Hand-over note: water utilities' purchasing association, after the visit to their pump repair shops

They want an air-powered balancing manipulator on a floor column: a jointed arm that carries the weight while one fitter guides the part by hand. Today two people lift pump covers and valve bodies onto benches. It goes out as a framework tender, about 200 arms a year.

**What it must do**
- Carry 100 kg at the tool face, gripper included.
- Reach 2.2 m from the column's centre at every height, and turn at least 270 degrees about the column.
- Lift through at least 1.25 m, with the tool face coming down to 950 mm above the floor. The gripper must hang upright throughout.
- Need no more than 50 N by hand to raise or lower a balanced load.
- Keep the fitter's hands at least 650 mm from the gripper's centreline.
- Stay parked against a 100 N push on the handle.
- Never drop the load if air fails or a hose bursts, nor let the gripper open on a hanging load. Emergency stop to ISO 13850, and a way to lock out the air.

**What it must fit**
- Ceiling 4 m; floor space 700 mm square on a 250 mm concrete slab; 600 kg at most.
- People work behind it, so the rear may sweep no more than 600 mm from the column's centre.
- Dry, oil-free air at 7 bar. No electrical supply.
- Their grippers: hollow 70 mm spigot, four M10 screws on a 114 mm circle, one 8 mm dowel on that circle, three small air spigots.
- Indoors, 5 to 40 °C, damp air, no hosing down.

The tender scores upkeep as well as price: bearings, seals and the lifting drive must be catalogue sizes with several suppliers. Aim for the middle of the market.

We are a steel fabrication shop. There is no money for dedicated moulds or dies, and the fitting crew is small.

---

## What the load does to the column

100 kg is 981 N. I choose a stretched reach of 2,745 mm, so that the raised and lowered arm still reaches far enough. The load then tips the column with 981 × 2.745 = 2.7 kN·m. The arm's own weight adds an estimated 2.3 kN·m, so I design for 5 kN·m. With the elbow at a right angle, the forearm also twists the links with about 2 kN·m.

Stiffness matters more than strength here. A 190.5 mm tube with a 7.94 mm wall has a second moment of 19 × 10⁶ mm⁴ and sees 25 MPa. Over some 2.1 m of height, the rated load tilts its top by 0.0014 rad, which is 4 mm at the tool.

## Keeping the gripper upright through the lift

A single tilting boom is simplest, but it tilts the elbow's axis too, and the forearm would then run downhill. A carriage on a mast keeps everything upright. At 2.2 m the load alone puts 2.2 kN·m on it; rollers 400 mm apart carry 5.4 kN at each end, and 1% drag costs about 108 N by hand. The limit is 50 N.

I take a parallelogram: two 1,200 mm links with pins 175 mm apart. It swings 37 degrees up and 36 down and lifts 1,440 mm. The elbow's axis is 145 mm ahead of the link pins, and the forearm is 1,400 mm long. At full lift the reach is 1,200 × cos 37° + 1,545 = 2,500 mm.

Links and forearm are one S355 box section, 63.5 × 82.55 × 4.76 mm. A closed box resists the sideways twist. At the forearm's root the rated load gives 981 × 1,310 / 27,400 = 47 MPa in the tube alone; welded doublers stiffen it there.

## One cylinder behind the head

The load and about 1,100 N of arm hang on the elbow's pins. The upper link has a tail 266 mm long, so the cylinder must pull 2,080 × 1,200 / 266 = 9.4 kN. Beside the fork's pin the tail's two plates, without the boss's help, see 2,080 × 1,200 / 23,800 = 105 MPa.

- **Bore 160, rod 40:** the rod side has 18,850 mm² and needs 5.0 bar.
- **Bore 125, rod 32:** it would need 8.2 bar on the same tail. At 5 bar it wants a 437 mm tail and about 525 mm of stroke, and the valves on its back would stick out just beyond the 600 mm sweep.

The 160 bore wins, with a 320 mm stroke. The tail's eye sits 18 mm above the link's axis. The cylinder's effective lever, divided by the cosine of the lift angle, then stays between 263 and 269 mm. One pressure therefore balances the load within about 23 N at all heights.

## Three swivels pushed by hand

A slewing ring would tie the buyer to fewer suppliers. Opposed pairs of taper roller bearings are catalogue sizes, and one lock nut sets their preload.

- **Column:** 90 mm bore, centres 186 mm apart; 5 kN·m puts 27 kN on each.
- **Elbow:** 60 mm bore, 107 mm apart; 2 kN·m puts 19 kN on each.
- **Wrist:** 35 mm bore, 81 mm apart; 200 N on the handle puts 2.3 kN on each.

One spring-applied caliper type, opened by air, serves all three. It presses two pads with 4,000 N each. At a friction of 0.35 the 420, 320 and 256 mm discs hold 546, 406 and 316 N·m. A 100 N push at full stretch asks for 367, 232 and 92 N·m.

Column and wrist turn 330 degrees, and the elbow 150 each way, against polyurethane buffers. The stops also keep the hoses from winding up.

## Hands away from the load

A loop of 25.4 × 3.2 mm tube reaches forward from the drop tube. Its grips start 765 mm ahead of the gripper's centreline. A 200 N push down at the lower bar gives 80 MPa in the two rails. A valve box on each leg puts the controls beside the hands. One of them carries a latching stop mushroom, 30 mm across: a push button with a 9 mm tip is easily missed in a hurry, and it springs back, where ISO 13850 wants a stop that stays in until it is reset.

## Air that cannot let go

Without electricity, the logic is pneumatic. Two regulators set the empty and the loaded balance pressure. The loaded one is reached only with a part present and the gripper closed.

A blocking valve on the cylinder traps its air at a stop or when the tank falls under 5.8 bar, and a burst valve beside it shuts if the hose fails. The gripper can open only while set-down is held and the cylinder is within 0.1 bar of the empty pressure, so something else must be bearing all but about 4 kg of the load. The set-down lever and the release button sit on separate boxes, so this is hard to do by accident.

Air climbs through the column in a slack coil and through the hollow spindle. A 28 mm conduit carries thirteen 4 mm tubes along the arm, with loops at the elbow and wrist. The gripper's three lines run their last stretch inside the drop tube.

## Plate, tube and a lathe

At 200 a year, castings would need patterns that we can't pay for. Gussets, fork, elbow and shelves are cut plate; columns, links and drop tube are sawn stock. Flanges are rings cut from plate and turned, and the large joints share one pattern of six M16 on 244 mm.

Welding pulls parts out of true, so accuracy comes afterwards. Bearing seats are finished, pin holes are bored in line, and the caliper seats are milled 2 mm deep. Shims of 0.3 mm then centre each caliper on its disc, because the open pads clear it by only 0.5 mm a side.

Structural plate is mostly S235. Links, housings, spindles and discs are S355, and the pins are 42CrMo4. The cylinder, bearings, seals, calipers, 7-litre tank and valves are bought.

## Building and servicing it

Each swivel is built on the bench, so the small crew bolts together finished units: column, head, fork, links, elbow, cylinder, forearm, wrist, then tank and cabinet. Jack screws level the foot on its anchored floor plate. Three more push the fork off its pilot.

A folded forearm and its handle can be steered round behind the column. A stop at the elbow can't prevent that, because the column turns too. So the installation drawing, still to be made, must call for a fence round the places where people work there, within the 90 degrees that the arm needn't serve. It is 2.4 m high: the tool face rises to 2,282 mm, and no raised load may pass over it.

For lock-out, the load is set down and released, the inlet valve is shut and locked, the tank is drained, and the arm is let down by a hand knob until the cylinder's gauge reads nothing.

## Check against the brief

- **Load, 100 kg:** balanced at 5.0 bar, with the stresses worked out above at most 105 MPa, against a yield of 235 or more; proof load to be tested.
- **Reach, 2.2 m at every height:** met, 2,500 mm at the worst end.
- **Turn, 270 degrees:** met, 330.
- **Lift, 1.25 m, and 950 mm low point:** met, 1,440 mm, from 842 to 2,282 mm; the gripper can let go from about 910 mm upward.
- **Gripper upright:** met by the parallelogram.
- **Hand force, 50 N:** to be tested. Geometry takes 23 N; seal and bearing friction come on top, and must stay under the 27 N left, or 0.065 bar in the cylinder.
- **Hands, 650 mm away:** missed; the grips are 765 mm away, but nothing but instruction keeps a hand off the rails and the drop tube behind them.
- **Parked against 100 N:** met for a level push across the links, about 149 N at the column, 175 N at the elbow and 340 N at the wrist; missed for a push up or down, or along the links when they slope, because the lift rests on air and gives way.
- **Air loss, burst hose, gripper interlock:** missed for a part under about 4 kg, which can be let go while it hangs; a burst closing line is safe only if the gripper has its own piloted check valve, which the buyer must confirm; otherwise provided for, to be tested.
- **Emergency stop and lock-out:** provided, with a latching 40 mm mushroom on the cabinet and a 30 mm one on the handle; missed at the top of the lift, where the handle's mushroom is about 2,300 mm up even with the lift cut to 1.25 m, too high for many fitters; conformity to be tested.
- **Ceiling, 4 m:** met, about 3.6 m with the conduit's loop.
- **Floor space and slab:** met by the column, 600 mm square; anchors go 170 mm into the concrete, and their hold in it is still to be worked out. Missed by the fence, which must stand outside the 700 mm square, because the head's back sweeps about 470 mm from the centre.
- **Rear sweep, 600 mm:** met by everything behind the head, about 470 mm; missed by a folded forearm and its handle, which can still be steered round there by hand, and only the fence keeps them from the people.
- **Mass, 600 kg:** met on an estimate of 465 kg; to be weighed.
- **Air at 7 bar, no electricity:** met; the lift needs 5.0 bar, the brakes 5 and the blocking valve 5.8, and all the logic is pneumatic.
- **Gripper interface:** met for the 70 mm bore, and for four M10 and an 8 mm dowel hole on 114 mm; ask the buyer whether the spigot fits a recess 4 mm deep, and where the dowel and the three air spigots sit.
- **Damp indoor air, 5 to 40 °C:** sealed swivels, paint and zinc; missed by the anchors, flange bolts, other screws and the column's stop peg that are only blackened and will rust, so they need a zinc-flake coat; the link pins are blackened too, but a coat would spoil their fit in the bearings, so they must be greased under their caps; to be tested.
- **Catalogue wear parts:** met for bearings and seals; missed for the cylinder, which is an ISO 15552 size but has its rod extended by 40 mm to order.
- **Price:** not costed; that, and the small crew's hours for 200 arms a year, must be worked out before the tender.

These weak spots remain:
- The brakes are for parking; a hard push slips them.
- The lift is held by trapped air, with no friction brake. If a load is torn off, the arm may spring up about 0.4 m.
- At full lift the handle's lower bar is 2,250 mm up, so a collar on the rod must be set on site to end the lift within reach. With 1.25 m of lift kept, that bar still ends about 2,060 mm up, so the buyer must say whether less lift will do.
- The column's buffers take 70 J. The load alone brings 50 J at 1 m/s, and the arm may well add more than the 20 J left. Its share must be worked out and larger buffers fitted if it does; then that stop needs a test.

Next come these changes, none of which the model below has yet; 1 to 4 hold up its release:

1. Fit a spring-applied lock for the full 9.4 kN on the cylinder's rod, to grip with the brakes and when a load is lost. It needs a longer rod, and a test of how far the arm still jumps.
2. Put a feeler valve in each gripper's opening line, open only while the part rests on something; the buyer's grippers must take it.
3. Bring the handle's mushroom down to its lower bar, nearer to the fitter's reach at full lift; it needs a housing there, and tubes from the valve box.
4. Cover the handle's rails, both cross bars and the drop tube with sheet too broad to grip. It has to clear the conduits and leave the part in sight.
5. Ask the buyer whether a rod made to order is allowed, and whether the fence may stand outside the 700 mm square.

design.py (build123d, millimetres) builds the pieces and their assembly, and ends with product, the parts list, where each made piece names the folder of its shop programs. Its other words: bodies: what moves as one, the first standing still; joins: how the copies of a body hold; joints: a tree, each at 0 in the pose drawn; stops: copies that meet at the end of a range; loops: pins that close a linkage; cables: drawn only; order: each copy with the way it comes from, and how far; show: about six seconds of the product at work; stands: false if it is held, hung or bolted down; mounted: what a wall, door or bench holds; carries: the load of its use; yearly: how many are made in a year; spec: the ratings, loads, sizes and flows of such a product; drives: what moves each axis; tools: tool points with their payload. Part 1 of 5:

FILE: design.py
"""Pneumatic balancing manipulator on a floor column: three hand-guided swivels with disc brakes, and a parallelogram that an air cylinder lifts."""

import math
from collections import namedtuple

from build123d import *


# Stock plate and sheet
T1, T3, T5, T6, T8, T10, T13, T16, T19, T25, T51 = 1.52, 3.04, 4.76, 6.35, 7.94, 9.53, 12.7, 15.88, 19.05, 25.4, 50.8
CLEAR = {4: 4.5, 5: 5.5, 6: 6.6, 8: 9, 10: 11, 12: 13.5, 16: 17.5, 20: 22}  # ISO 273 clearance holes
SUNK_HEAD = 2.24  # across an ISO 10642 head, as a share of its thread
PILOT_PLAY, WELD_PLAY = 0.1, 0.2  # off a spigot; added to a hole that a tube is welded into
SPRING_PIN_D, SPRING_PIN_HOLE, DRILL_POINT = 8, 8, 0.3  # ISO 8752 pins clock the flanges and discs; a blind hole's depth, and its point as a share of the diameter

Round = namedtuple("Round", "outside inside edge", defaults=((), 1))  # a turned piece: (diameter, length) steps from z = 0, and its chamfer
Tube = namedtuple("Tube", "width height wall corner")
Tray = namedtuple("Tray", "width height depth holes")  # sheet with four walls; a hole is (face, across, along or above the floor, diameter, and across its flats if it has any)
Channel = namedtuple("Channel", "width height depth thickness radius")  # sheet with two legs
Buffer = namedtuple("Buffer", "d height thread stud")
Peg = namedtuple("Peg", "radius width foot height screw")  # a web on a curved foot, which two screws hold on a brake disc
Swivel = namedtuple("Swivel", "bore outer width seal_d seal_w nut_d nut_w washer pitch tab keyway length span hollow neck bevel waist")


def polar(radius, angles):
    return [(radius * math.cos(math.radians(a)), radius * math.sin(math.radians(a))) for a in angles]


def circle_of(count, diameter, start=0):
    return polar(diameter / 2, [start + 360 * k / count for k in range(count)])


def corners(half_x, half_y):
    return [(a * half_x, b * half_y) for a, b in ((1, 1), (-1, 1), (-1, -1), (1, -1))]


def length_of(part):
    return sum(length for _, length in part.outside)


BASE_YAW, FLANGE_YAW, HEAD_YAW, LIFT, ELBOW_TURN, WRIST_TURN = -69, -63, -90, -10.75, 4.85, 1.6

# Base and column
FLOOR_SIDE, FLOOR_CORNER, FOOT_SIDE, FOOT_CORNER, DRAIN_D = 600, 30, 490, 15, 40
ANCHORS = corners(260, 260)  # M20
FOOT_BOLT, JACK_ASIDE = 215, 45
FOOT_BOLTS = corners(FOOT_BOLT, FOOT_BOLT) + circle_of(4, 2 * FOOT_BOLT)  # M16
JACKS = [(FOOT_BOLT, JACK_ASIDE - FOOT_BOLT), (FOOT_BOLT - JACK_ASIDE, FOOT_BOLT), (-FOOT_BOLT, FOOT_BOLT - JACK_ASIDE), (JACK_ASIDE - FOOT_BOLT, -FOOT_BOLT)]  # M12
POST_D, POST_WALL, COLUMN_LENGTH, HEAD_LENGTH = 190.5, T8, 1137, 639
GUSSET_FOOT, GUSSET_HEIGHT, GUSSET_TOP, GUSSET_TOE, GUSSET_ARC, SNIPE = 152, 330, 20, 6, 1400, 10
RIB_FOOT, RIB_HEIGHT, RIB_TOP, RIB_TOE = 44, 150, 4, 14
FLANGE_D, FLANGE_T, FLANGE_PILOT, SOCKET, SPIGOT = 280, 22, 170, 4, 5
FLANGE_PCD = 244
FLANGE_BOLTS, FLANGE_PIN = circle_of(6, FLANGE_PCD, 30), (FLANGE_PCD / 2, 0)  # M16
RING_FLANGE = Round([(FLANGE_D, FLANGE_T)], [(FLANGE_PILOT, FLANGE_T - SOCKET), (POST_D + 0.5, SOCKET)])
G12, G34, G12_PITCH, G14, G38, G14_PITCH, G18, G18_PITCH = 20.955, 26.441, 1.814, 13.157, 16.662, 1.337, 9.728, 0.907  # ISO 228 pipe threads
INLET_Z, OUTLET_Z, OUTLET_YAW = 700, 230, 138  # air into the column and out of the head

# Swivels: ISO 355 taper roller bearings 32018, 32012, 32007, DIN 3760 seals, DIN 981 nuts, DIN 5406 tab washers
A1 = Swivel(90, 140, 32, 110, 12, 120, 16, 1.75, 2, 10, 4, 262, 232, 50.8, 100, 10, 127)
A3 = Swivel(60, 95, 23, 75, 10, 80, 11, 1.5, 2, 8, 3, 142, 142, 31.75, 68, 9, 85.725)
A4 = Swivel(35, 62, 18, 42, 7, 52, 8, 1.25, 1.5, 6, 3, 124, 108, 15.875, 38, 6, 53.975)
SWIVEL_GAP, SEAL_ROOM, SHIELD_T, THREAD_OUT, KEYWAY_PLAY, TAB_PLAY = 3, 2, 0.5, 3, 0.4, 0.5
COLLAR_RISE, NECK_LEAD = 2, 0.5  # the collar that a spindle's flange stops on, over the seal land; the flange's lead-in
NIPPLE_M, NIPPLE_TAPPED, GREASE_WAY = 6, 9, 5
SEAT_TIGHT, JOURNAL_TIGHT = 0.04, 0.04  # on the diameter: outer rings and the fixed cone; the cone that the nut sets slides on h6
A1_HOUSING_D, A3_HOUSING_D, A4_HOUSING_D = 190, 114, 76
NIPPLE_Z = {A1: 120, A3: 70, A4: 75}  # from the far end of each housing

# Brakes
DISC_T, DISC_STOCK, A1_DISC_D, A3_DISC_D, A4_DISC_D, A1_DISC_DROP = 9, T10, 420, 320, 256, 44
RING_SEAT_D = 182  # the column's housing is turned down to a shoulder; the disc's ring is welded on that, and then faced square to the bearings
DISC_RING = Round([(232, 13)], [(RING_SEAT_D + WELD_PLAY, 13)])
A1_DISC_PCD, A3_PCD = 212, 150
A1_DISC_SCREWS, A3_DISC_SCREWS = circle_of(6, A1_DISC_PCD, 30), circle_of(4, A3_PCD, 22.5)  # M8
A1_PINS, A3_PINS = circle_of(2, A1_DISC_PCD), polar(A3_PCD / 2, (0, 170))  # they take the stops' blows; the elbow's fit one way only
CALIPER_IN, CALIPER_OUT, CALIPER_W, CALIPER_H, THROAT, JAW_GAP = 32, 32, 62, 90, 4, 14
POT_D, POT_H = 58, 16  # the spring cylinder on a caliper's back
CALIPER_SCREWS, CALIPER_PORT = corners(19, 20), (CALIPER_OUT + POT_H, 15, 13)  # M8; G1/4
PAD_D, PAD_T, PAD_X, PAD_LIFT, PISTON_END = 28, 5, -15, 0.5, 26
SHELF_STOCK = {"Column": T16, "Elbow": T25, "Wrist": T16}  # each bears its brake and the knock of its stop
SEAT_CUT, SEAT_ROOM = 2, 1  # a caliper's seat is milled that deep after welding, square to the swivel's axis, and reaches that far past the caliper
SHELF_T = {name: stock - SEAT_CUT for name, stock in SHELF_STOCK.items()}  # at the seat
SHELF_GUSSET = (88, 36, 5)  # reach, height, toe
SHIMS, SHIM_T, CALIPER_CORNER = 3, 0.3, 6  # a shim more or less centres a caliper on its disc
CALIPER_SEAT = CALIPER_H / 2 + SHIMS * SHIM_T  # from the disc's middle to the shelf

# Stops: at column and wrist a peg on the disc meets buffers on a welded block; at the elbow a dog's buffers meet the caliper's iron body
# With the rated load walked into them at 1 m/s, the column's stop takes 50 J and the elbow's 66 J; 200 N on the handle is 2.2 kN at the wrist's
BUFFERS = {"Column": Buffer(35, 28, 6, 6), "Elbow": Buffer(50, 32, 10, 10), "Wrist": Buffer(20, 10, 6, 6)}
PEGS = {"Column": Peg(159, 34, 12, 86, 12), "Wrist": Peg(83, 22, 6, 26, 6)}  # each runs between its spindle's flange and its caliper
PEG_ANGLE, PEG_FILLET, PEG_GAP, BLOCK_T = 15, 3, 2, T13  # a peg stands that far from its block when it strikes, and has its screws that far to each side; its foot passes under the buffers
PEG_SCREWS = {name: polar(peg.radius, (-PEG_ANGLE, PEG_ANGLE)) for name, peg in PEGS.items()}
A1_PEGS, A1_PEG_YAW = circle_of(180 // PEG_ANGLE, 2 * PEGS["Column"].radius), 195  # the column's peg may be moved to another pair of holes to suit the site
BUFFER_ZS = {name: [DISC_T / 2 + PEGS[name].foot + (k + 1) * PEG_GAP + (k + 0.5) * BUFFERS[name].d for k in range(rows)] for name, rows in (("Column", 2), ("Wrist", 1))}  # above the disc's middle
BLOCK_HALF, BLOCK_LUGS, BLOCK_RISE, BLOCK_TOE = 18, (32, 24), 20, 10  # the column's block has one lug on the head's flange and one on the shelf
DOG_ANGLE, DOG_R, DOG_Z = 30, 152, 26  # the dog stands that far from the caliper when it strikes; its buffers' axes
DOG_HEEL, DOG_ROOM, DOG_REBATE = [(80, 52), (114, 52), (124, 16)], 2, (173, 10)  # the heel curves round the spindle's flange; the rebate clears the upper link at the lowest lift
DOG_SCREWS, DOG_PINS, DOG_TAPPED, DOG_DRILLED = [(102, -36), (102, 36)], [(104, 0), (148, 0)], 14, 17  # M12

# Head and fork
FORK_FLANGE = Round([(FLANGE_PILOT - PILOT_PLAY, SPIGOT), (FLANGE_D, FLANGE_T)], [(50, FLANGE_T + SPIGOT)])
A1_FLANGE = Round([(FLANGE_D, FLANGE_T), (FLANGE_PILOT - PILOT_PLAY, SPIGOT)], [(A1.neck, FLANGE_T + SPIGOT)])
FORK_JACKS, FORK_JACK_LENGTH = circle_of(3, 256, 60), 35  # M10; they push the fork off its pilot
FORK_INSIDE, FORK_W, FORK_HEIGHT, FORK_TOP, FORK_SHOULDER, FORK_PIN, PLUG_D = 165, 120, 593, 72, 470, 413, 50
Z_FOOT = T25 + T19
Z_COLUMN = Z_FOOT + COLUMN_LENGTH - SOCKET + FLANGE_T
Z_A1 = Z_COLUMN - SPIGOT - 1 + A1.length
Z_A1_DISC = Z_A1 - A1_DISC_DROP + DISC_T / 2
Z_HEAD = Z_A1 + SWIVEL_GAP + FLANGE_T
Z_HEAD_TOP = Z_HEAD + HEAD_LENGTH + 2 * (FLANGE_T - SOCKET)
Z_FORK = Z_HEAD_TOP + FLANGE_T
Z_PIN = Z_FORK + FORK_PIN

# Parallelogram; pins run in double-row ball bearings 3008, one fixed and one floating, between the spigots of their caps
BEAM = Tube(63.5, 82.55, T5, 2 * T5)
LINK, PIN_GAP, TAIL, COPE_BACK = 1200, 175, 266, 14
BOSS_D, BOSS_BORE, PIN_D, PIN_PLAY, PIVOT_OUTER, PIVOT_W, SUPPORT_D, SUPPORT_T = 82.55, 60.325, 40, 0.02, 68, 21, 50, 2.5
ELBOW_INSIDE, PIVOT_TIGHT, PIVOT_SLIP, PIVOT_FLOAT = 140, 0.02, 0.02, 0.5
TAIL_FRONT, TAIL_HEIGHT, TAIL_FRONT_HEIGHT, TAIL_R = 270, 112, 64, 36
TAIL_HOLE = (-TAIL, 18)  # above the link's axis, so that one pressure balances the load at every height
CAP_BOSS, CAP_GAP, CAP_PLAY, CAP_LEAD = 2, 0.5, 0.05, 0.8  # a cap's floor below the plate's face, and above the pin's end; off its spigot; lead-in
SLEEVE_D, SLEEVE_BORE, SLEEVE_END, SLEEVE_STEP = 57.15, 41.275, 48, 3  # a sleeve nearly fills its boss, so that it stays in line with the bearings
PIVOT_CAP = Round([(SUPPORT_D - CAP_PLAY, SUPPORT_T + T16), (78, 8)], [(PIN_D, SUPPORT_T + T16 - CAP_BOSS), (CLEAR[12], CAP_BOSS + 8)], CAP_LEAD)
LINK_CLIPS, CLIP_M, LINK_VENT = (325, 685, 1010), 4, 80
STAND_AT, STAND_H, STAND_FOOT = (50, FORK_PIN - PIN_GAP), 36, 18  # the conduit's holder beside the lower pin's cap

# Lift cylinder, ISO 15552, with ISO 8139 rod eye and MP6 spherical rear eye
BORE, STROKE, ROD_D, CYLINDER_CAP, CYLINDER_CAP_H, BARREL_D, TIE_RODS, TIE_ROD_D, ROD_THREAD = 160, 320, 40, 180, 50, 170, corners(70, 70), 16, 36
EYE_D, EYE_W, EYE_R, EYE_LENGTH, EYE_THREAD, REAR_EYE, PISTON_H, CLOSED = 35, 43, 40, 125, 56, 55, 80, 816
CYLINDER_TOP = REAR_EYE + 2 * CYLINDER_CAP_H + PISTON_H + STROKE
TOP_PORT, BOTTOM_PORT = (-CYLINDER_CAP / 2, -35, CYLINDER_TOP - CYLINDER_CAP_H / 2), (-CYLINDER_CAP / 2, -35, REAR_EYE + CYLINDER_CAP_H / 2)
FOOT_BACK, FOOT_DROP = 290, 960  # the cylinder's lower pin, from the upper link's pin
BRACKET_ROOT, BRACKET_R, BRACKET_HEEL, BRACKET_TOE, BRACKET_NOTCH = 130, 32, 179, 252, (132, 7)  # the notch passes the column's peg and buffers
EYE_SEAT, EYE_SPACE = 44, 9.5  # the bore for a cap's spigot, and how far that reaches in toward the eye
EYE_CAP = Round([(EYE_SEAT - CAP_PLAY, EYE_SPACE + T10), (54, 7)], [(EYE_D, EYE_SPACE + T10 - CAP_BOSS), (CLEAR[10], CAP_BOSS + 7)], CAP_LEAD)

# Elbow; heights count from the upper pin
ELBOW_OFFSET, ELBOW_FRONT, ELBOW_TOP, ELBOW_BOTTOM, ELBOW_LEG, ELBOW_COVE, DECK_BACK, DECK_INSET = 145, 68, 55, -73, 44, 80, 80, 4
A3_DISC_PILOT, A3_PILOT, ROOT_D, ROOT_T, SHORT_SPIGOT = 120, 110, 180, 20, 3
A3_FLANGE = Round([(A3_DISC_PILOT - PILOT_PLAY, SPIGOT), (ROOT_D, 25)], [(A3.neck, 24), (A3_PILOT, 6)])
ROOT_FLANGE = Round([(A3_PILOT - PILOT_PLAY, SHORT_SPIGOT), (ROOT_D, ROOT_T)], [(40, SHORT_SPIGOT + ROOT_T)])
ROOT_SCREWS = polar(A3_PCD / 2, (45, 90, 135, 225, 270, 315))  # M12
Z_A3 = ELBOW_BOTTOM + A3.length
Z_A3_DISC = Z_A3 + SWIVEL_GAP + SPIGOT - DISC_T / 2
Z_ROOT = Z_A3 + SWIVEL_GAP + length_of(A3_FLANGE)
Z_FOREARM = Z_ROOT + ROOT_T + BEAM.height / 2

# Forearm
FOREARM, ROOT_BACK, ROOT_MITRE, TIP_AHEAD, TIP_BEVEL, VENT_D, END_CAP_INSET = 1400, 66, 20, 42, 30, 6, 1.5
DOUBLER_FRONT, DOUBLER_H, DOUBLER_HOLE = 890, 64, 30
DOUBLER_HOLES = [(26 + 103 * k, 0) for k in range(9)]
FOREARM_CLIPS = (140, 715, 1190, FOREARM - 20)

# Wrist and drop tube
WRIST_D, WRIST_T, WRIST_PILOT, WRIST_PCD = 140, 13, 70, 114
WRIST_SCREWS, TOOL_SCREWS = circle_of(6, WRIST_PCD, 30), circle_of(4, WRIST_PCD)  # M10
WRIST_PIN, ACCESS_HOLE, ACCESS_D = (WRIST_PCD / 2, 0), (-WRIST_PCD / 2, 0), 12  # the hole is turned under each collar screw, and passes its driver
TOOL_PIN, TOOL_PIN_D, TOOL_PORTS = polar(WRIST_PCD / 2, [135]), 8, [(13, 13), (-13, 13), (13, -13)]  # H7, for the tool's dowel; G1/8, for the tool's close and open lines and its part-present signal
WRIST_FLANGE = Round([(WRIST_D, WRIST_T)], [(WRIST_PILOT, SOCKET), (25, WRIST_T - SOCKET)])
TOOL_FLANGE = Round([(WRIST_D, WRIST_T)], [(WRIST_PILOT, SOCKET), (19, WRIST_T - SOCKET)], 0.8)  # its bore vents the drop tube
A4_COLLAR = Round([(WRIST_D, WRIST_T)], [(WRIST_PILOT, WRIST_T)])
A4_FLANGE = Round([(WRIST_D, WRIST_T), (WRIST_PILOT - PILOT_PLAY, DISC_T + SHORT_SPIGOT)], [(A4.neck, WRIST_T + DISC_T + SHORT_SPIGOT)])
DROP_TUBE, DROP_LENGTH = Tube(50.8, 50.8, 4, 8), 972
Z_TIP = Z_ROOT + ROOT_T - WRIST_T
Z_A4 = Z_TIP + SHORT_SPIGOT - A4.length
Z_A4_DISC = Z_A4 - SWIVEL_GAP - WRIST_T - DISC_T / 2
Z_DROP = Z_A4_DISC - DISC_T / 2 - WRIST_T
Z_TOOL = Z_DROP - DROP_LENGTH - WRIST_T
DROP_CLIPS = (200, 500, 550)  # down from the tube's top
TOOL_WAY_D, TOOL_WAY_UP = 11, 11.5  # the tool's air enters the drop tube under the conduit's tee

# Handle and valve boxes
HANDLE_D, HANDLE_WALL, HANDLE_BEND, HANDLE_W, HANDLE_REACH, HANDLE_LEG, HANDLE_LEAN = 25.4, 3.2, 80, 490, 740, 462, 20
HANDLE_DROP, HANDLE_BACK, MID_BAR, BAR_BACK, BAR_VENT, RAIL_VENT_D = 581, 16, 485, 6, 200, 3
BOX_W, BOX_H, BOX_D, BOX_DOWN, BOX_INBOARD, BOX_AHEAD = 62, 150, 64, 252, 80, -28
PANEL_THREAD, PANEL_HOLE, GLAND_THREAD, GLAND_HOLE, CLINCH_HOLE, STANDOFF_HOLE = 22, 22.5, 20, 20.5, 5.4, 7.1
BUTTON_Y, SELECTOR_YS, LEGEND_ABOVE, BUTTON_THREAD, BUTTON_HOLE, BOX_GLAND_X, LID_SCREW_Z = 41, (-2, -46), 22, 12, 12.3, 0, 52.5
CLAMP_R, CLAMP_EAR, CLAMP_EAR_T, CLAMP_BOLT, CLAMP_GAP, ARM_W, ARM_X, ARM_ROOT, ARM_SCREWS = 19, 28, 8, 22, 0.5, 14, -21, (21, 7), (-9, 9)
BOX = Tray(BOX_D, BOX_H, BOX_W, [
    ("right", BUTTON_Y, BOX_W / 2, BUTTON_HOLE), *[("right", y, BOX_W / 2, PANEL_HOLE) for y in SELECTOR_YS], ("top", BOX_GLAND_X, BOX_W / 2, GLAND_HOLE),
    *[(end, ARM_X, BOX_W / 2 + z, CLINCH_HOLE) for end in ("top", "bottom") for z in ARM_SCREWS], *[(end, 0, LID_SCREW_Z, CLEAR[4]) for end in ("top", "bottom")]])
LID = Channel(BOX_H - 2 * T1 - 0.8, BOX_D - 2 * T1 - 1, 16, T1, T1)

# Tank
TANK_D, TANK_SHELL, TANK_DOME, TANK_WALL, TANK_OUT, TANK_Z, TANK_NECK, TANK_SUMP, TANK_SEAM = 160, 336, 32, 3, 250, 1800, 30, 22, 2
LUG_H, LUG_SPAN, LUG_LENGTH, LUG_SCREWS = 50, 252, 72, [(52, -12), (52, 12)]  # M8

# Cabinet
CABINET_W, CABINET_H, CABINET_D, DOOR_D, DOOR_GAP, CABINET_OUT, CABINET_Z, CORNER_GAP = 200, 420, 156, 32, 2, 153, 1848, 0.25
CABINET_SCREWS, STANDOFFS = corners(25, 185), corners(74, 168)  # M8, M5
CONDUIT_D, BRANCH_D, HOSE_D, HOSE_BORE, LIFT_HOSE_D, LIFT_HOSE_BORE, CONDUIT_THREAD, LIFT_THREAD = 28, 16, 12, 8, 16, 12, 32, 25
CONDUIT_GLAND, LIFT_GLAND, LOWER_GLANDS, PILOT_GLAND = (0, 82), (65, 112), [(-71, 100), (30, 100), (68, 109)], (-68, 80)
# On the back wall, within reach at any height of the arm, and under the opened door: each control's head, its valve, its thread and its place
WALL_CONTROLS = {"Start": ("Button", "Button", BUTTON_THREAD, -97), "Emergency": ("Emergency", "Emergency", PANEL_THREAD, -135), "Lower": ("Set-down", "Set-down", PANEL_THREAD, -182)}
WALL_Z, CONTROL_HOLES = PILOT_GLAND[1], {BUTTON_THREAD: BUTTON_HOLE, PANEL_THREAD: PANEL_HOLE}
CABINET = Tray(CABINET_W, CABINET_H, CABINET_D, [
    *[("floor", x, y, CLEAR[8]) for x, y in CABINET_SCREWS], *[("floor", x, y, STANDOFF_HOLE) for x, y in STANDOFFS],
    ("top", *CONDUIT_GLAND, CONDUIT_THREAD + 0.5), ("top", *LIFT_GLAND, LIFT_THREAD + 0.5), *[("bottom", x, z, GLAND_HOLE) for x, z in LOWER_GLANDS], ("right", *PILOT_GLAND, GLAND_HOLE),
    *[("right", y, WALL_Z, CONTROL_HOLES[thread_d]) for _, _, thread_d, y in WALL_CONTROLS.values()]])
GAUGE_THREAD, GAUGES, REGULATORS, LOCK, LOCK_FLATS = 48, [(45, -53), (-45, -53)], [(45, -163), (-45, -163)], (72, 20), 20
DOOR = Tray(CABINET_W, CABINET_H, DOOR_D, [*[("floor", x, y, GAUGE_THREAD + 0.5) for x, y in GAUGES], *[("floor", x, y, PANEL_HOLE) for x, y in REGULATORS], ("floor", *LOCK, PANEL_HOLE, LOCK_FLATS + 0.3)])
BRACKET_HALF = 45  # inside of each leg, where it meets the head
CABINET_BRACKET = Channel(2 * (BRACKET_HALF + T5), LUG_H, CABINET_OUT - math.sqrt((POST_D / 2) ** 2 - BRACKET_HALF ** 2), T5, T5)
HINGE_OUT, HINGE_YS, HINGE_H, KEEPER, TONGUE, LOCK_SQUARE, DOOR_PLATE_Y = 6, (-140, 140), 30, (13, 30), (23, 18), 8, -115
HINGE_PIN_D, HINGE_PIN_OUT, HINGE_PLAY, E_CLIP = 6, 3.5, 0.3, (5, 11, 0.7)  # DIN 6799 clips keep the door on its pins: groove, outside, thickness
LOCK_DEPTH = DOOR_D + DOOR_GAP + T3 + 0.8
VALVE_PLATE, STANDOFF_H = (168, 354), 8
Z_PANEL = STANDOFF_H + T5
Block = namedtuple("Block", "width height screws ports")  # a valve on the plate; each of its ports is (x, y, tube)
BLOCK_DEPTH, PORT_H, PILOT_D = 36, 12, 4


def small_ports(names, xs, ys):
    """Push-in ports for pilot tubes, row by row."""
    return dict(zip(names, [(x, y, PILOT_D) for y in ys for x in xs]))


def logic_block(*names, **large):
    return Block(24, 72, [(0, -31), (0, 31)], small_ports(names, (-6, 6), (19.5, 6.5, -6.5, -19.5)) | large)


def strip_block(*names):
    return Block(60, 20, [(-25, 0), (25, 0)], small_ports(names, (-13, 13, 0), (0,)))


RELAY = Block(66, 66, [(-26, 26), (26, -26)], {"in": (-16, -16, HOSE_D), "out": (15, 10, LIFT_HOSE_D), "pilot": (8, -22, PILOT_D)})
MANIFOLD = Block(28, 140, [(0, -63), (0, 63)], {"relay": (0, 47, HOSE_D), "in": (0, 26, HOSE_D), "tank": (0, 4, HOSE_D)}
                 | small_ports(("empty", "loaded", "start", "brake", "tool", "stop"), (-8.5, 8.5), (-18, -32, -46)))
LOGIC = {"Brake valve": logic_block("elbow", "supply", "wrist", "pilot", column=(0, -16, HOSE_D)),
         "Tool valve": logic_block("open", "grip", "close", "release", "supply", "closed"),
         "Part valve": logic_block("closed", "lever", "part", "held", "set"),
         "Load valve": logic_block("empty", "reference", "at empty", "loaded", "reset", "run", "set", "out"),
         "Interlock valve": logic_block("held", "lowering", "reset", "threshold", "at empty", "lift", "timer", "set-down"),
         "Run valve": logic_block("grip box", "supply", "out", "lower", "start", "load", "hold")}
STRIPS = {"Timer valve": strip_block("out", "in", "pilot"), "Lift valve": strip_block("in", "out")}
FILTER_SCREWS, FILTER_IN, FILTER_OUT = [(-40, 40), (-12, 40)], (66, -30, 31), (-26, 0, 56)
FILTER_AT, LOGIC_AT, LOGIC_PITCH, STRIP_AT, STRIP_PITCH = (-32, 72), (LOWER_GLANDS[0][0], -116), 25, (-33, -165), 66  # the brake valve stands over its gland
BLOCKS = {"Relay regulator": (RELAY, (50, 128)), "Manifold": (MANIFOLD, (68, -2)),
          **{name: (block, (x + k * pitch, y)) for row, (x, y), pitch in ((LOGIC, LOGIC_AT, LOGIC_PITCH), (STRIPS, STRIP_AT, STRIP_PITCH)) for k, (name, block) in enumerate(row.items())}}
PortValve = namedtuple("PortValve", "block port thread pitch d height")  # screwed into a block in place of a push-in port, with one of its own on top
PORT_VALVES, PORT_TAPPED = {"Tank check": PortValve("Manifold", "in", G38, G14_PITCH, 22, 40), "Grip check": PortValve("Tool valve", "supply", 5, 0.8, 10, 24),
                            "Ramp valve": PortValve("Relay regulator", "pilot", G18, G18_PITCH, 14, 32)}, 9
VALVE_SCREWS = [(x + u, y + v) for block, (x, y) in BLOCKS.values() for u, v in block.screws]  # M4
FILTER_HOLES = [(FILTER_AT[0] + u, FILTER_AT[1] + v) for u, v in FILTER_SCREWS]  # M4
CLIP_H, CLIP_LUGS = 24, 52  # a conduit's middle above the face it is clipped to; across a clip's hinge and latch
LEVER, LEVER_RISE = math.hypot(*TAIL_HOLE), math.degrees(math.atan2(TAIL_HOLE[1], TAIL))

# The blind holes for spring pins: their places, the height of the face, and the way that it looks
PIN_HOLES = {"Ring flange": ([FLANGE_PIN], 0, -1), "Column spindle flange": ([FLANGE_PIN], FLANGE_T, 1), "Fork flange": ([FLANGE_PIN], SPIGOT, -1), "Root flange": (A3_PINS, SHORT_SPIGOT, -1),
             "Tip flange": ([WRIST_PIN], 0, -1), "Wrist collar": ([WRIST_PIN], WRIST_T, 1), "Wrist spindle flange": ([WRIST_PIN], WRIST_T, 1), "Drop flange": ([WRIST_PIN], 0, -1)}


def eye_span(lift):
    """From the cylinder's lower pin to its upper one: forward and up."""
    (back, down), = polar(LEVER, [lift - LEVER_RISE])
    return FOOT_BACK - back, FOOT_DROP - down


def lift_at(span):
    """The links' angle at which the cylinder's pins stand that far apart."""
    reach = math.hypot(FOOT_BACK, FOOT_DROP)
    return LEVER_RISE + math.degrees(math.atan2(FOOT_DROP, FOOT_BACK) - math.acos((reach ** 2 + LEVER ** 2 - span ** 2) / (2 * reach * LEVER)))


SPAN = math.hypot(*eye_span(LIFT))
CYLINDER_TILT = math.degrees(math.atan2(*eye_span(LIFT)))


def stepped(steps, edge, outward=1):
    """The (radius, z) line of a turned face, with every standing corner chamfered; outward is -1 for a bore."""
    line, z = [], 0
    for k, (d, length) in enumerate(steps):
        drops = [min(edge, outward * (d - steps[n][0]) / 4) if 0 <= n < len(steps) else edge for n in (k - 1, k + 1)]
        line += [(d / 2 - outward * drops[0], z), (d / 2, z + drops[0])] if drops[0] > 0.1 else [(d / 2, z)]
        z += length
        line += [(d / 2, z - drops[1]), (d / 2 - outward * drops[1], z)] if drops[1] > 0.1 else [(d / 2, z)]
    return line


def half_section(points):
    """A sketch in the XZ plane, to be revolved about Z."""
    with BuildSketch(Plane.XZ) as sketch:
        Polygon(*points, align=None)
    return sketch.sketch


def turned(part, bore=None):
    """bore: the line of a bore that isn't made of plain steps."""
    bore = bore or (stepped(part.inside, part.edge, -1) if part.inside else [(0, 0), (0, length_of(part))])
    return half_section(stepped(part.outside, part.edge) + bore[::-1])


def lathe_part(*points):
    with BuildPart() as piece:
        revolve(half_section(points), Axis.Z)
    return piece.part


def blind_hole(d, depth, core=None, drilled=None):
    """What a drill takes out below z = 0; a tapped hole goes on at its core's size."""
    core, drilled = core or d, drilled or depth
    step = [(d / 2, -depth), (core / 2, -depth)] if core < d else []
    return lathe_part((0, 0), (d / 2, 0), *step, (core / 2, -drilled), (0, -drilled - DRILL_POINT * core))


def tube_section(tube, plane):
    with BuildSketch(plane) as sketch:
        RectangleRounded(tube.width, tube.height, tube.corner)
        RectangleRounded(tube.width - 2 * tube.wall, tube.height - 2 * tube.wall, tube.corner - tube.wall, mode=Mode.SUBTRACT)
    return sketch.sketch


def channel_section(width, depth, thickness, radius, plane):
    with BuildSketch(plane) as sketch:
        RectangleRounded(width, 2 * depth, radius + thickness, align=(Align.CENTER, Align.MIN))
        with Locations((0, thickness)):
            RectangleRounded(width - 2 * thickness, 2 * depth, radius, align=(Align.CENTER, Align.MIN), mode=Mode.SUBTRACT)
        with Locations((0, depth)):
            Rectangle(2 * width, 2 * depth, align=(Align.CENTER, Align.MIN), mode=Mode.SUBTRACT)
    return sketch.sketch


def tangent(point, centre, radius, side):
    """Where a line from the point touches the circle; side 1 is counter-clockwise from the point, seen from the centre."""
    dx, dy = point[0] - centre[0], point[1] - centre[1]
    angle = math.atan2(dy, dx) + side * math.acos(radius / math.hypot(dx, dy))
    return centre[0] + radius * math.cos(angle), centre[1] + radius * math.sin(angle)


STANDING = (Align.CENTER, Align.CENTER, Align.MIN)
HANGING = (Align.CENTER, Align.CENTER, Align.MAX)


# ---- Made pieces: base and column

def flange(part, *patterns, bore=None, pins=None):
    """A turned flange with patterns of (places, diameter) holes through it, and blind holes for spring pins."""
    pin_hole = blind_hole(SPRING_PIN_D, SPRING_PIN_HOLE)
    with BuildPart() as piece:
        revolve(turned(part, bore), Axis.Z)
        for places, d in patterns:
            with Locations(*places):
                Hole(d / 2)
        if pins:
            places, z, way_up = pins
            with Locations(*[Pos(x, y, z) * Rot(90 - 90 * way_up, 0, 0) for x, y in places]):
                add(pin_hole, mode=Mode.SUBTRACT)
    return piece.part


def cap_seats(plate, places, d):
    """A plate with the bores that its pins' caps sit in, and a lead-in at each mouth."""
    thickness = plate.bounding_box().size.Z
    seat = lathe_part((0, 0), *stepped([(d, thickness)], CAP_LEAD, -1), (0, thickness))
    with BuildPart() as piece:
        add(plate)
        with Locations(*places):
            add(seat, mode=Mode.SUBTRACT)
    return piece.part


def make_floor_plate():
    with BuildPart() as piece:
        with BuildSketch():
            RectangleRounded(FLOOR_SIDE, FLOOR_SIDE, FLOOR_CORNER)
        extrude(amount=T25)
        with Locations(*ANCHORS):
            Hole(CLEAR[20] / 2)
        with Locations(*FOOT_BOLTS):
            Hole(16 / 2)
    return piece.part


def make_foot_plate():
    with BuildPart() as piece:
        with BuildSketch():
            RectangleRounded(FOOT_SIDE, FOOT_SIDE, FOOT_CORNER)
            Circle(DRAIN_D / 2, mode=Mode.SUBTRACT)
        extrude(amount=T19)
        with Locations(*FOOT_BOLTS):
            Hole(CLEAR[16] / 2)
        with Locations(*JACKS):
            Hole(12 / 2)
    return piece.part


def post(length, port_z):
    """A round tube with a G1/2 port on +X."""
    with BuildPart() as piece:
        with BuildSketch():
            Circle(POST_D / 2)
            Circle(POST_D / 2 - POST_WALL, mode=Mode.SUBTRACT)
        extrude(amount=length)
        with BuildSketch(Plane.YZ):
            with Locations((0, port_z)):
                Circle(G12 / 2)
        extrude(amount=POST_D, mode=Mode.SUBTRACT)
    return piece.part


def make_column_tube():
    return post(COLUMN_LENGTH, INLET_Z)


def make_head_tube():
    return post(HEAD_LENGTH, OUTLET_Z)


def make_gusset():
    with BuildPart() as piece:
        with BuildSketch():
            with BuildLine():
                Polyline((GUSSET_TOP, GUSSET_HEIGHT), (0, GUSSET_HEIGHT), (0, SNIPE), (SNIPE, 0), (GUSSET_FOOT, 0), (GUSSET_FOOT, GUSSET_TOE))
                RadiusArc((GUSSET_FOOT, GUSSET_TOE), (GUSSET_TOP, GUSSET_HEIGHT), GUSSET_ARC)
            make_face()
        extrude(amount=T13)
    return piece.part


def make_rib():
    with BuildPart() as piece:
        with BuildSketch():
            Polygon((0, SNIPE), (SNIPE, 0), (RIB_FOOT, 0), (RIB_FOOT, RIB_TOE), (RIB_TOP, RIB_HEIGHT), (0, RIB_HEIGHT), align=None)
        extrude(amount=T10)
    return piece.part


def make_ring_flange():
    return flange(RING_FLANGE, (FLANGE_BOLTS, CLEAR[16]), pins=PIN_HOLES["Ring flange"])


def make_disc_ring():
    return flange(DISC_RING, (A1_DISC_SCREWS, 8), (A1_PINS, SPRING_PIN_D))


# ---- Swivels

def housing_steps(swivel, outside):
    """From the nut's end to the seal's: two bearing seats with a waist between them."""
    far, near = swivel.length - swivel.span + swivel.width, swivel.seal_w + SEAL_ROOM + swivel.width
    return Round(outside, [(swivel.outer - SEAT_TIGHT, far), (swivel.waist, swivel.length - far - near), (swivel.outer - SEAT_TIGHT, near)])


def spindle_end(swivel):
    """How far the spindle reaches past the far bearing."""
    return math.ceil(SHIELD_T + swivel.washer + swivel.nut_w + THREAD_OUT)


def spindle_steps(swivel, seat):
    """From the thread's end: thread and sliding journal, press seat, seal land, and the collar and neck that are welded into that length of the flange's bore."""
    land = swivel.seal_w + SEAL_ROOM
    steps = [(swivel.bore, spindle_end(swivel) + swivel.span - land - swivel.width), (swivel.bore + JOURNAL_TIGHT, swivel.width), (swivel.seal_d, land + SWIVEL_GAP),
             (swivel.seal_d + 2 * COLLAR_RISE, swivel.bevel), (swivel.neck - PILOT_PLAY, seat - swivel.bevel)]
    return Round(steps, [(swivel.hollow, sum(length for _, length in steps))])


A1_SPIGOT, A4_SPIGOT, RING_SEAT = FLANGE_T - SOCKET + SPIGOT + 1, WRIST_T + SHORT_SPIGOT, A1_DISC_DROP + length_of(DISC_RING)
HOUSINGS = {
    A1: housing_steps(A1, [(FLANGE_PILOT - PILOT_PLAY, A1_SPIGOT), (A1_HOUSING_D, A1.length - A1_SPIGOT - RING_SEAT), (RING_SEAT_D, RING_SEAT)]),
    A3: housing_steps(A3, [(A3_HOUSING_D, A3.length)]),
    A4: housing_steps(A4, [(WRIST_PILOT - PILOT_PLAY, A4_SPIGOT), (A4_HOUSING_D, A4.length - A4_SPIGOT)])}
HOUSING_R = {A1: A1_HOUSING_D / 2, A3: A3_HOUSING_D / 2, A4: A4_HOUSING_D / 2}
SPINDLE_FLANGES = {A1: A1_FLANGE, A3: A3_FLANGE, A4: A4_FLANGE}
SPINDLES = {swivel: spindle_steps(swivel, part.inside[0][1]) for swivel, part in SPINDLE_FLANGES.items()}


def housing(swivel):
    with BuildPart() as piece:
        revolve(turned(HOUSINGS[swivel]), Axis.Z)
        radius = HOUSING_R[swivel]
        with Locations(Pos(radius, 0, NIPPLE_Z[swivel]) * Rot(0, 90, 0)):
            Cylinder(GREASE_WAY / 2, radius, align=HANGING, mode=Mode.SUBTRACT)
            Cylinder(NIPPLE_M / 2, NIPPLE_TAPPED, align=HANGING, mode=Mode.SUBTRACT)
    return piece.part


def weld_bore(swivel):
    """A spindle flange's bore: a bevel for the weld at each end, and between them the face that stops on the spindle's collar."""
    part, collar, neck, bevel = SPINDLE_FLANGES[swivel], swivel.seal_d / 2 + COLLAR_RISE, swivel.neck / 2, swivel.bevel
    seat, recess = part.inside[0][1], stepped(part.inside, part.edge, -1)[4:]
    return [(collar + bevel, 0), (collar, bevel), (neck + NECK_LEAD, bevel), (neck, bevel + NECK_LEAD), (neck, seat - bevel), (neck + bevel, seat), *recess]


def spindle(swivel):
    with BuildPart() as piece:
        revolve(turned(SPINDLES[swivel]), Axis.Z)
        with BuildSketch(Plane.YZ.offset(swivel.bore / 2 - swivel.keyway)):  # for the washer's tab
            SlotCenterToCenter(2 * spindle_end(swivel), swivel.tab + KEYWAY_PLAY, rotation=90)
        extrude(amount=2 * swivel.keyway, mode=Mode.SUBTRACT)
    return piece.part


def make_column_housing():
    return housing(A1)


def make_elbow_housing():
    return housing(A3)


def make_wrist_housing():
    return housing(A4)


def make_column_spindle():
    return spindle(A1)


def make_elbow_spindle():
    return spindle(A3)


def make_wrist_spindle():
    return spindle(A4)


def make_column_spindle_flange():
    return flange(A1_FLANGE, (FLANGE_BOLTS, CLEAR[16]), bore=weld_bore(A1), pins=PIN_HOLES["Column spindle flange"])


def make_elbow_spindle_flange():
    return flange(A3_FLANGE, (ROOT_SCREWS, 12), (A3_DISC_SCREWS, 8), (A3_PINS, SPRING_PIN_D), bore=weld_bore(A3))


def make_wrist_spindle_flange():
    return flange(A4_FLANGE, (WRIST_SCREWS, 10), ([ACCESS_HOLE], ACCESS_D), bore=weld_bore(A4), pins=PIN_HOLES["Wrist spindle flange"])


def disc(diameter, bore, *patterns):
    """Patterns of (places, diameter) holes; the pads' track is masked when it is plated."""
    with BuildPart() as piece:
        with BuildSketch():
            Circle(diameter / 2)
            Circle(bore / 2, mode=Mode.SUBTRACT)
        extrude(amount=DISC_T)
        for places, d in patterns:
            with Locations(*places):
                Hole(d / 2)
    return piece.part


DOG_HOLES, DOG_PIN_HOLES = ([(-x, y) for x, y in places] for places in (DOG_SCREWS, DOG_PINS))  # behind the forearm's root


def make_column_disc():
    return disc(A1_DISC_D, RING_SEAT_D + 0.6, (A1_DISC_SCREWS, CLEAR[8]), (A1_PEGS, PEGS["Column"].screw), (A1_PINS, SPRING_PIN_D))


def make_elbow_disc():
    return disc(A3_DISC_D, A3_DISC_PILOT + 0.3, (A3_DISC_SCREWS, CLEAR[8]), (DOG_HOLES, 12), (A3_PINS + DOG_PIN_HOLES, SPRING_PIN_D))


def make_wrist_disc():
    return disc(A4_DISC_D, WRIST_PILOT + 0.3, (WRIST_SCREWS, CLEAR[10]), (PEG_SCREWS["Wrist"], PEGS["Wrist"].screw), ([WRIST_PIN], SPRING_PIN_D), ([ACCESS_HOLE], ACCESS_D))


def shelf(disc_d, housing_d, stock, notches=()):
    """Carries a caliper on a round housing, whose axis is the origin; the seat lies on z = 0, and notches pass a driver."""
    with BuildPart() as piece:
        with BuildSketch(Plane.XY.offset(-SEAT_CUT)):
            Rectangle(disc_d / 2 + CALIPER_OUT, CALIPER_W, align=(Align.MIN, Align.CENTER))
            Circle(housing_d / 2, mode=Mode.SUBTRACT)
            with Locations((disc_d / 2, 0)):
                with Locations(*CALIPER_SCREWS):
                    Circle(CLEAR[8] / 2, mode=Mode.SUBTRACT)
            for notch in notches:
                with Locations(notch):
                    Circle(ACCESS_D / 2, mode=Mode.SUBTRACT)
        extrude(amount=stock)
        with Locations((disc_d / 2 - CALIPER_IN - SEAT_ROOM, 0)):
            Box(disc_d, CALIPER_W, SEAT_CUT, align=(Align.MIN, Align.CENTER, Align.MAX), mode=Mode.SUBTRACT)
    return piece.part


def make_elbow_shelf():
    return shelf(A3_DISC_D, A3_HOUSING_D, SHELF_STOCK["Elbow"])


def make_wrist_shelf():
    return shelf(A4_DISC_D, A4_HOUSING_D, SHELF_STOCK["Wrist"], (WRIST_SCREWS[0], WRIST_SCREWS[-1]))


def make_column_shelf():
    with BuildPart() as piece:
        with BuildSketch():
            with Locations(((BRACKET_HEEL + BRACKET_TOE - A1_DISC_D) / 2, 0)):
                RectangleRounded(BRACKET_TOE - BRACKET_HEEL, BEAM.width + 4 * T10, 5)
            with Locations(*CALIPER_SCREWS):
                Circle(CLEAR[8] / 2, mode=Mode.SUBTRACT)
        extrude(amount=SHELF_T["Column"])
    return piece.part


BLOCK_HOLES = {name: [(PEGS[name].radius, z) for z in heights] for name, heights in BUFFER_ZS.items()}


def stop_block(name, *outline):
    """X runs out from the swivel's axis, and Y up from the disc's middle; each hole takes a buffer from both sides."""
    with BuildPart() as piece:
        with BuildSketch():
            Polygon(*outline, align=None)
        extrude(amount=BLOCK_T)
        with Locations(*BLOCK_HOLES[name]):
            Hole(BUFFERS[name].thread / 2)
    return piece.part


def make_stop_block():
    inner, outer = (PEGS["Column"].radius + side * BLOCK_HALF for side in (-1, 1))
    low, on_shelf, on_flange = BUFFER_ZS["Column"][0] - BUFFERS["Column"].d / 2, CALIPER_SEAT + SHELF_T["Column"], Z_HEAD + FLANGE_T - Z_A1_DISC
    near, far = inner - BLOCK_LUGS[0], outer + BLOCK_LUGS[1]
    return stop_block("Column", (inner, low), (outer, low), (outer, on_shelf), (far, on_shelf), (far, on_shelf + BLOCK_TOE), (outer, on_flange + BLOCK_RISE),
                      (near, on_flange + BLOCK_RISE), (near, on_flange), (inner, on_flange))


def make_wrist_block():
    (x, z), = BLOCK_HOLES["Wrist"]
    r, top = BUFFERS["Wrist"].d / 2, CALIPER_SEAT - SEAT_CUT
    return stop_block("Wrist", (x - r, z - r), (x + r, z - r), (x + r, top), (x - r, top))


PEG_REACH = {name: BLOCK_T / 2 + BUFFERS[name].height for name in PEGS}  # from a block's middle to its buffers' faces


def stop_peg(name):
    """The origin is on the swivel's axis. Each flank of the web lies flat on its buffers when it strikes."""
    radius, width, foot, height, screw_d = PEGS[name]
    with BuildPart() as piece:
        with BuildSketch():
            SlotArc(Edge.make_circle(radius, start_angle=-PEG_ANGLE, end_angle=PEG_ANGLE), width)
        extrude(amount=height)
        for side in (1, -1):
            with BuildSketch(Plane.YZ.rotated((0, 0, side * PEG_ANGLE))):
                with Locations((0, foot)):
                    RectangleRounded(2 * PEG_REACH[name], 2 * height, PEG_FILLET, align=(Align.CENTER, Align.MIN))
            extrude(amount=2 * radius, mode=Mode.SUBTRACT)
        with Locations(*[(x, y, foot) for x, y in PEG_SCREWS[name]]):
            CounterSinkHole(CLEAR[screw_d] / 2, SUNK_HEAD * screw_d / 2, counter_sink_angle=90)
    return piece.part


def make_column_peg():
    return stop_peg("Column")


def make_wrist_peg():
    return stop_peg("Wrist")


# The middle of each face of the dog, with Z pointing out; at the stop it lies square to the caliper's side
DOG_FACES = [Rot(0, 0, side * DOG_ANGLE) * Pos(DOG_R, -side * (CALIPER_W / 2 + BUFFERS["Elbow"].height), DOG_Z) * Rot(-90 * side, 0, 0) for side in (1, -1)]
DOG_CORE = 8.5  # the tap drill for the buffers' studs


def make_stop_dog():
    """The origin is on the elbow's axis."""
    buffer = BUFFERS["Elbow"]
    side = DOG_HEEL + [tuple((DOG_FACES[0] * Pos(x, 0, 0)).position)[:2] for x in (-buffer.d / 2, buffer.d / 2)]
    tapped = blind_hole(buffer.thread, DOG_TAPPED, DOG_CORE, DOG_DRILLED)
    with BuildPart() as piece:
        with BuildSketch() as outline:
            Polygon(*[(x, -y) for x, y in side], *side[::-1], align=None)
            fillet(outline.vertices().group_by(Axis.X)[0], 5)
            Circle(ROOT_D / 2 + DOG_ROOM, mode=Mode.SUBTRACT)
        extrude(amount=T51)
        with Locations((DOG_REBATE[0], 0)):
            Box(DOG_R, DOG_R, DOG_REBATE[1], align=(Align.MIN, Align.CENTER, Align.MIN), mode=Mode.SUBTRACT)
        for places, d in ((DOG_SCREWS, CLEAR[12]), (DOG_PINS, SPRING_PIN_D)):
            with Locations(*places):
                Hole(d / 2)
        with Locations(*DOG_FACES):
            add(tapped, mode=Mode.SUBTRACT)
    return piece.part


def make_caliper_shim():
    with BuildPart() as piece:
        with BuildSketch():
            RectangleRounded(CALIPER_IN + CALIPER_OUT, CALIPER_W, CALIPER_CORNER)
            with Locations(*CALIPER_SCREWS):
                Circle(CLEAR[8] / 2, mode=Mode.SUBTRACT)
        extrude(amount=SHIM_T)
    return piece.part


def make_shelf_gusset():
    reach, height, toe = SHELF_GUSSET
    with BuildPart() as piece:
        with BuildSketch():
            Polygon((0, toe), (toe, 0), (reach, 0), (reach, toe), (toe, height), (0, height), align=None)
        extrude(amount=T6)
    return piece.part


# ---- Head and fork

FORK_HOLES = [(0, FORK_PIN), (0, FORK_PIN - PIN_GAP)]
BRACKET_HOLE = (FOOT_BACK, Z_PIN - FOOT_DROP - Z_HEAD - FLANGE_T)


def make_fork_flange():
    return flange(FORK_FLANGE, (FLANGE_BOLTS, CLEAR[16]), (FORK_JACKS, 10), pins=PIN_HOLES["Fork flange"])


def make_fork_foot():
    with BuildPart() as piece:
        with BuildSketch():
            Rectangle(FORK_W, FORK_INSIDE)
            Circle(PLUG_D / 2, mode=Mode.SUBTRACT)
        extrude(amount=T19)
    return piece.part


def make_fork_plate():
    with BuildPart() as piece:
        with BuildSketch() as outline:
            side = [(FORK_W / 2, 0), (FORK_W / 2, FORK_SHOULDER), (FORK_TOP / 2, FORK_HEIGHT)]
            Polygon(*side, *[(-x, y) for x, y in side[::-1]], align=None)
            fillet(outline.vertices().group_by(Axis.Y)[-1], 12)
        extrude(amount=T16)
        with Locations(STAND_AT):
            Hole(CLIP_M / 2)
    return cap_seats(piece.part, FORK_HOLES, SUPPORT_D)


def make_cylinder_bracket():
    """X runs back from the column's axis, Y up from the head's lower flange."""
    root, sole = math.sqrt(POST_D ** 2 - BEAM.width ** 2) / 2, Z_A1_DISC + CALIPER_SEAT + SHELF_T["Column"] - Z_HEAD - FLANGE_T
    notch, roof = BRACKET_NOTCH
    below, above = tangent((BRACKET_TOE, sole), BRACKET_HOLE, BRACKET_R, 1), tangent((root, BRACKET_ROOT), BRACKET_HOLE, BRACKET_R, -1)
    with BuildPart() as piece:
        with BuildSketch():
            with BuildLine():
                Polyline(above, (root, BRACKET_ROOT), (root, SNIPE), (root + SNIPE, 0), (notch, 0), (notch, roof), (BRACKET_HEEL, roof), (BRACKET_HEEL, sole), (BRACKET_TOE, sole), below)
                RadiusArc(below, above, -BRACKET_R)
            make_face()
        extrude(amount=T10)
    return cap_seats(piece.part, [BRACKET_HOLE], EYE_SEAT)

def make_tank_lug():
    with BuildPart() as piece:
        with BuildSketch():
            Rectangle(LUG_LENGTH, LUG_H, align=(Align.MIN, Align.CENTER))
        extrude(amount=T13)
        with Locations(*LUG_SCREWS):
            Hole(8 / 2)
    return piece.part


BRACKET_HOLES = [(x, 0) for x, _ in CABINET_SCREWS[:2]]  # M8


def make_cabinet_bracket():
    width, height, depth, thickness, radius = CABINET_BRACKET
    with BuildPart() as piece:
        extrude(channel_section(width, depth, thickness, radius, Plane.XZ), amount=height / 2, both=True)
        with Locations(*BRACKET_HOLES):
            Hole(CLEAR[8] / 2)
    return piece.part


# ---- Parallelogram

def boss_steps(inside):
    """The first bearing is pressed against its shoulder; the second slides, and stands clear of its own."""
    length = inside - 2 * SUPPORT_T
    return Round([(BOSS_D, length)], [(PIVOT_OUTER - PIVOT_TIGHT, PIVOT_W), (BOSS_BORE, length - 2 * PIVOT_W - PIVOT_FLOAT), (PIVOT_OUTER + PIVOT_SLIP, PIVOT_W + PIVOT_FLOAT)])


def sleeve_steps(boss):
    """Between the inner rings of a boss's two bearings; its ends clear the outer rings."""
    length = length_of(boss) - 2 * PIVOT_W
    return Round([(SLEEVE_END, SLEEVE_STEP), (SLEEVE_D, length - 2 * SLEEVE_STEP), (SLEEVE_END, SLEEVE_STEP)], [(SLEEVE_BORE, length)], CAP_LEAD)


def pin_steps(d, inside, plate, gap):
    """gap: between each end and its cap."""
    return Round([(d - PIN_PLAY, inside + 2 * (plate - CAP_BOSS - gap))])


FORK_BOSS, ELBOW_BOSS = boss_steps(FORK_INSIDE), boss_steps(ELBOW_INSIDE)
FORK_PIVOT, ELBOW_PIVOT, EYE_PIVOT = pin_steps(PIN_D, FORK_INSIDE, T16, CAP_GAP), pin_steps(PIN_D, ELBOW_INSIDE, T16, CAP_GAP), pin_steps(EYE_D, BEAM.width, T10, 0)
FORK_SLEEVE, ELBOW_SLEEVE = sleeve_steps(FORK_BOSS), sleeve_steps(ELBOW_BOSS)
PIN_TAPPED, PIN_DRILLED = 24, 30
ELBOW_HOLES = [(-ELBOW_OFFSET, 0), (-ELBOW_OFFSET, -PIN_GAP)]


def link_tube(holes, d):
    with BuildPart() as piece:
        extrude(tube_section(BEAM, Plane.YZ.offset(COPE_BACK)), amount=LINK - 2 * COPE_BACK)
        with BuildSketch(Plane.XZ):
            with Locations((0, 0), (LINK, 0)):
                Circle(BOSS_D / 2)
        extrude(amount=BEAM.width, both=True, mode=Mode.SUBTRACT)
        for x in holes:
            with Locations((x, 0, 0)):
                Cylinder(d / 2, BEAM.height, align=STANDING, mode=Mode.SUBTRACT)
    return piece.part


def make_upper_link():
    return link_tube(LINK_CLIPS, CLIP_M)


def make_lower_link():
    return link_tube([LINK_VENT], VENT_D)  # a vent for welding and stoving


def make_fork_boss():
    return flange(FORK_BOSS)


def make_elbow_boss():
    return flange(ELBOW_BOSS)


def make_fork_sleeve():
    return flange(FORK_SLEEVE)


def make_elbow_sleeve():
    return flange(ELBOW_SLEEVE)


def make_tail_plate():
    ends = [tangent((0, side * TAIL_HEIGHT / 2), TAIL_HOLE, TAIL_R, side) for side in (1, -1)]
    with BuildPart() as piece:
        with BuildSketch():
            with BuildLine():
                Polyline(ends[1], (0, -TAIL_HEIGHT / 2), (TAIL_FRONT, -TAIL_FRONT_HEIGHT / 2), (TAIL_FRONT, TAIL_FRONT_HEIGHT / 2), (0, TAIL_HEIGHT / 2), ends[0])
                RadiusArc(ends[0], ends[1], -TAIL_R)
            make_face()
            Circle((BOSS_D + WELD_PLAY) / 2, mode=Mode.SUBTRACT)
        extrude(amount=T10)
    return cap_seats(piece.part, [TAIL_HOLE], EYE_SEAT)


def drill_depths(size):
    """The tap drill for a coarse thread, and the height of its 140 degree point."""
    d = {10: 8.5, 12: 10.2}[size]
    return d, d / 2 / math.tan(math.radians(70))


def pin(part, size):
    """Tapped at both ends for the screws of its caps."""
    core, point = drill_depths(size)
    hole = [(0, 0), (size / 2, 0), (size / 2, PIN_TAPPED), (core / 2, PIN_TAPPED), (core / 2, PIN_DRILLED), (0, PIN_DRILLED + point)]
    with BuildPart() as piece:
        revolve(turned(part), Axis.Z)
        revolve(half_section(hole), Axis.Z, mode=Mode.SUBTRACT)
        revolve(half_section([(r, length_of(part) - z) for r, z in hole]), Axis.Z, mode=Mode.SUBTRACT)
    return piece.part


def make_fork_pin():
    return pin(FORK_PIVOT, 12)


def make_elbow_pin():
    return pin(ELBOW_PIVOT, 12)


def make_cylinder_pin():
    return pin(EYE_PIVOT, 10)


def cap_line(part, size):
    """A cap's bore: the socket for the pin's end, then the screw's hole, countersunk for an ISO 10642 head."""
    (socket, depth), (d, _), length = *part.inside, length_of(part)
    return [(socket / 2 + part.edge, 0), (socket / 2, part.edge), (socket / 2, depth), (d / 2, depth), (d / 2, length - (SUNK_HEAD * size - d) / 2), (SUNK_HEAD * size / 2, length)]


def cap(part, size):
    """Its spigot goes through the plate and over the pin's end."""
    return flange(part, bore=cap_line(part, size))


def make_pivot_cap():
    return cap(PIVOT_CAP, 12)


def make_cylinder_pin_cap():
    return cap(EYE_CAP, 10)


# ---- Elbow and forearm

def make_elbow_plate():
    back, front = -ELBOW_OFFSET - ELBOW_LEG, -ELBOW_OFFSET + ELBOW_LEG
    crown = tangent((-DECK_BACK, ELBOW_TOP), ELBOW_HOLES[0], ELBOW_LEG, 1)
    with BuildPart() as piece:
        with BuildSketch():
            with BuildLine():
                Polyline((front + ELBOW_COVE, ELBOW_BOTTOM), (ELBOW_FRONT, ELBOW_BOTTOM), (ELBOW_FRONT, ELBOW_TOP), (-DECK_BACK, ELBOW_TOP), crown)
                RadiusArc(crown, (back, 0), -ELBOW_LEG)
                Line((back, 0), (back, -PIN_GAP))
                ThreePointArc((back, -PIN_GAP), (-ELBOW_OFFSET, -PIN_GAP - ELBOW_LEG), (front, -PIN_GAP))
                Line((front, -PIN_GAP), (front, ELBOW_BOTTOM - ELBOW_COVE))
                RadiusArc((front, ELBOW_BOTTOM - ELBOW_COVE), (front + ELBOW_COVE, ELBOW_BOTTOM), ELBOW_COVE)
            make_face()
        extrude(amount=T16)
    return cap_seats(piece.part, ELBOW_HOLES, SUPPORT_D)


def make_elbow_deck():
    with BuildPart() as piece:
        with BuildSketch():
            with Locations((-DECK_BACK, 0)):
                Rectangle(DECK_BACK + ELBOW_FRONT, ELBOW_INSIDE, align=(Align.MIN, Align.CENTER))
            Circle((A3_HOUSING_D + WELD_PLAY) / 2, mode=Mode.SUBTRACT)
        extrude(amount=T13)
    return piece.part


ROOT_SLOPE = math.tan(math.radians(ROOT_MITRE))
TIP_X, TIP_KNEE = FOREARM + TIP_AHEAD, BEAM.height / 2 - TIP_BEVEL


def make_forearm_tube():
    half = BEAM.height / 2
    with BuildPart() as piece:
        extrude(tube_section(BEAM, Plane.YZ.offset(-ROOT_BACK - half)), amount=TIP_X + ROOT_BACK + half)
        with BuildSketch(Plane.XZ) as side:
            Polygon((-ROOT_BACK - 2 * half * ROOT_SLOPE, -2 * half), (TIP_X, -2 * half), (TIP_X, TIP_KNEE), (TIP_X - 2 * half + TIP_KNEE, 2 * half), (-ROOT_BACK + 2 * half * ROOT_SLOPE, 2 * half), align=None)
            fillet(side.vertices().sort_by(Axis.Y)[2], T3)
        extrude(amount=BEAM.width, both=True, mode=Mode.INTERSECT)
        with Locations(*[(x, 0, 0) for x in FOREARM_CLIPS]):
            Cylinder(CLIP_M / 2, BEAM.height, align=STANDING, mode=Mode.SUBTRACT)
    return piece.part


def make_doubler():
    half = DOUBLER_H / 2
    with BuildPart() as piece:
        with BuildSketch() as outline:
            Polygon((-ROOT_BACK - half * ROOT_SLOPE, -half), (DOUBLER_FRONT, -half), (DOUBLER_FRONT, half), (-ROOT_BACK + half * ROOT_SLOPE, half), align=None)
            fillet(outline.vertices().group_by(Axis.X)[-1], 20)
            with Locations(*DOUBLER_HOLES):  # plug welds
                Circle(DOUBLER_HOLE / 2, mode=Mode.SUBTRACT)
        extrude(amount=T6)
    return piece.part


def make_root_cap():
    with BuildPart() as piece:
        with BuildSketch():
            RectangleRounded(BEAM.height / math.cos(math.radians(ROOT_MITRE)) - 2 * END_CAP_INSET, BEAM.width - 2 * END_CAP_INSET, BEAM.corner - END_CAP_INSET)
        extrude(amount=T3)
    return piece.part


TIP_CAP_W, TIP_BEND = BEAM.width - 2 * END_CAP_INSET, 45
TIP_SETBACK = T3 * math.tan(math.radians(TIP_BEND / 2))
TIP_LEGS = (BEAM.height - TIP_BEVEL - END_CAP_INSET - TIP_SETBACK, TIP_BEVEL * math.sqrt(2) - END_CAP_INSET - TIP_SETBACK)
TIP_VENT = (-TIP_LEGS[0] + 20, 0)
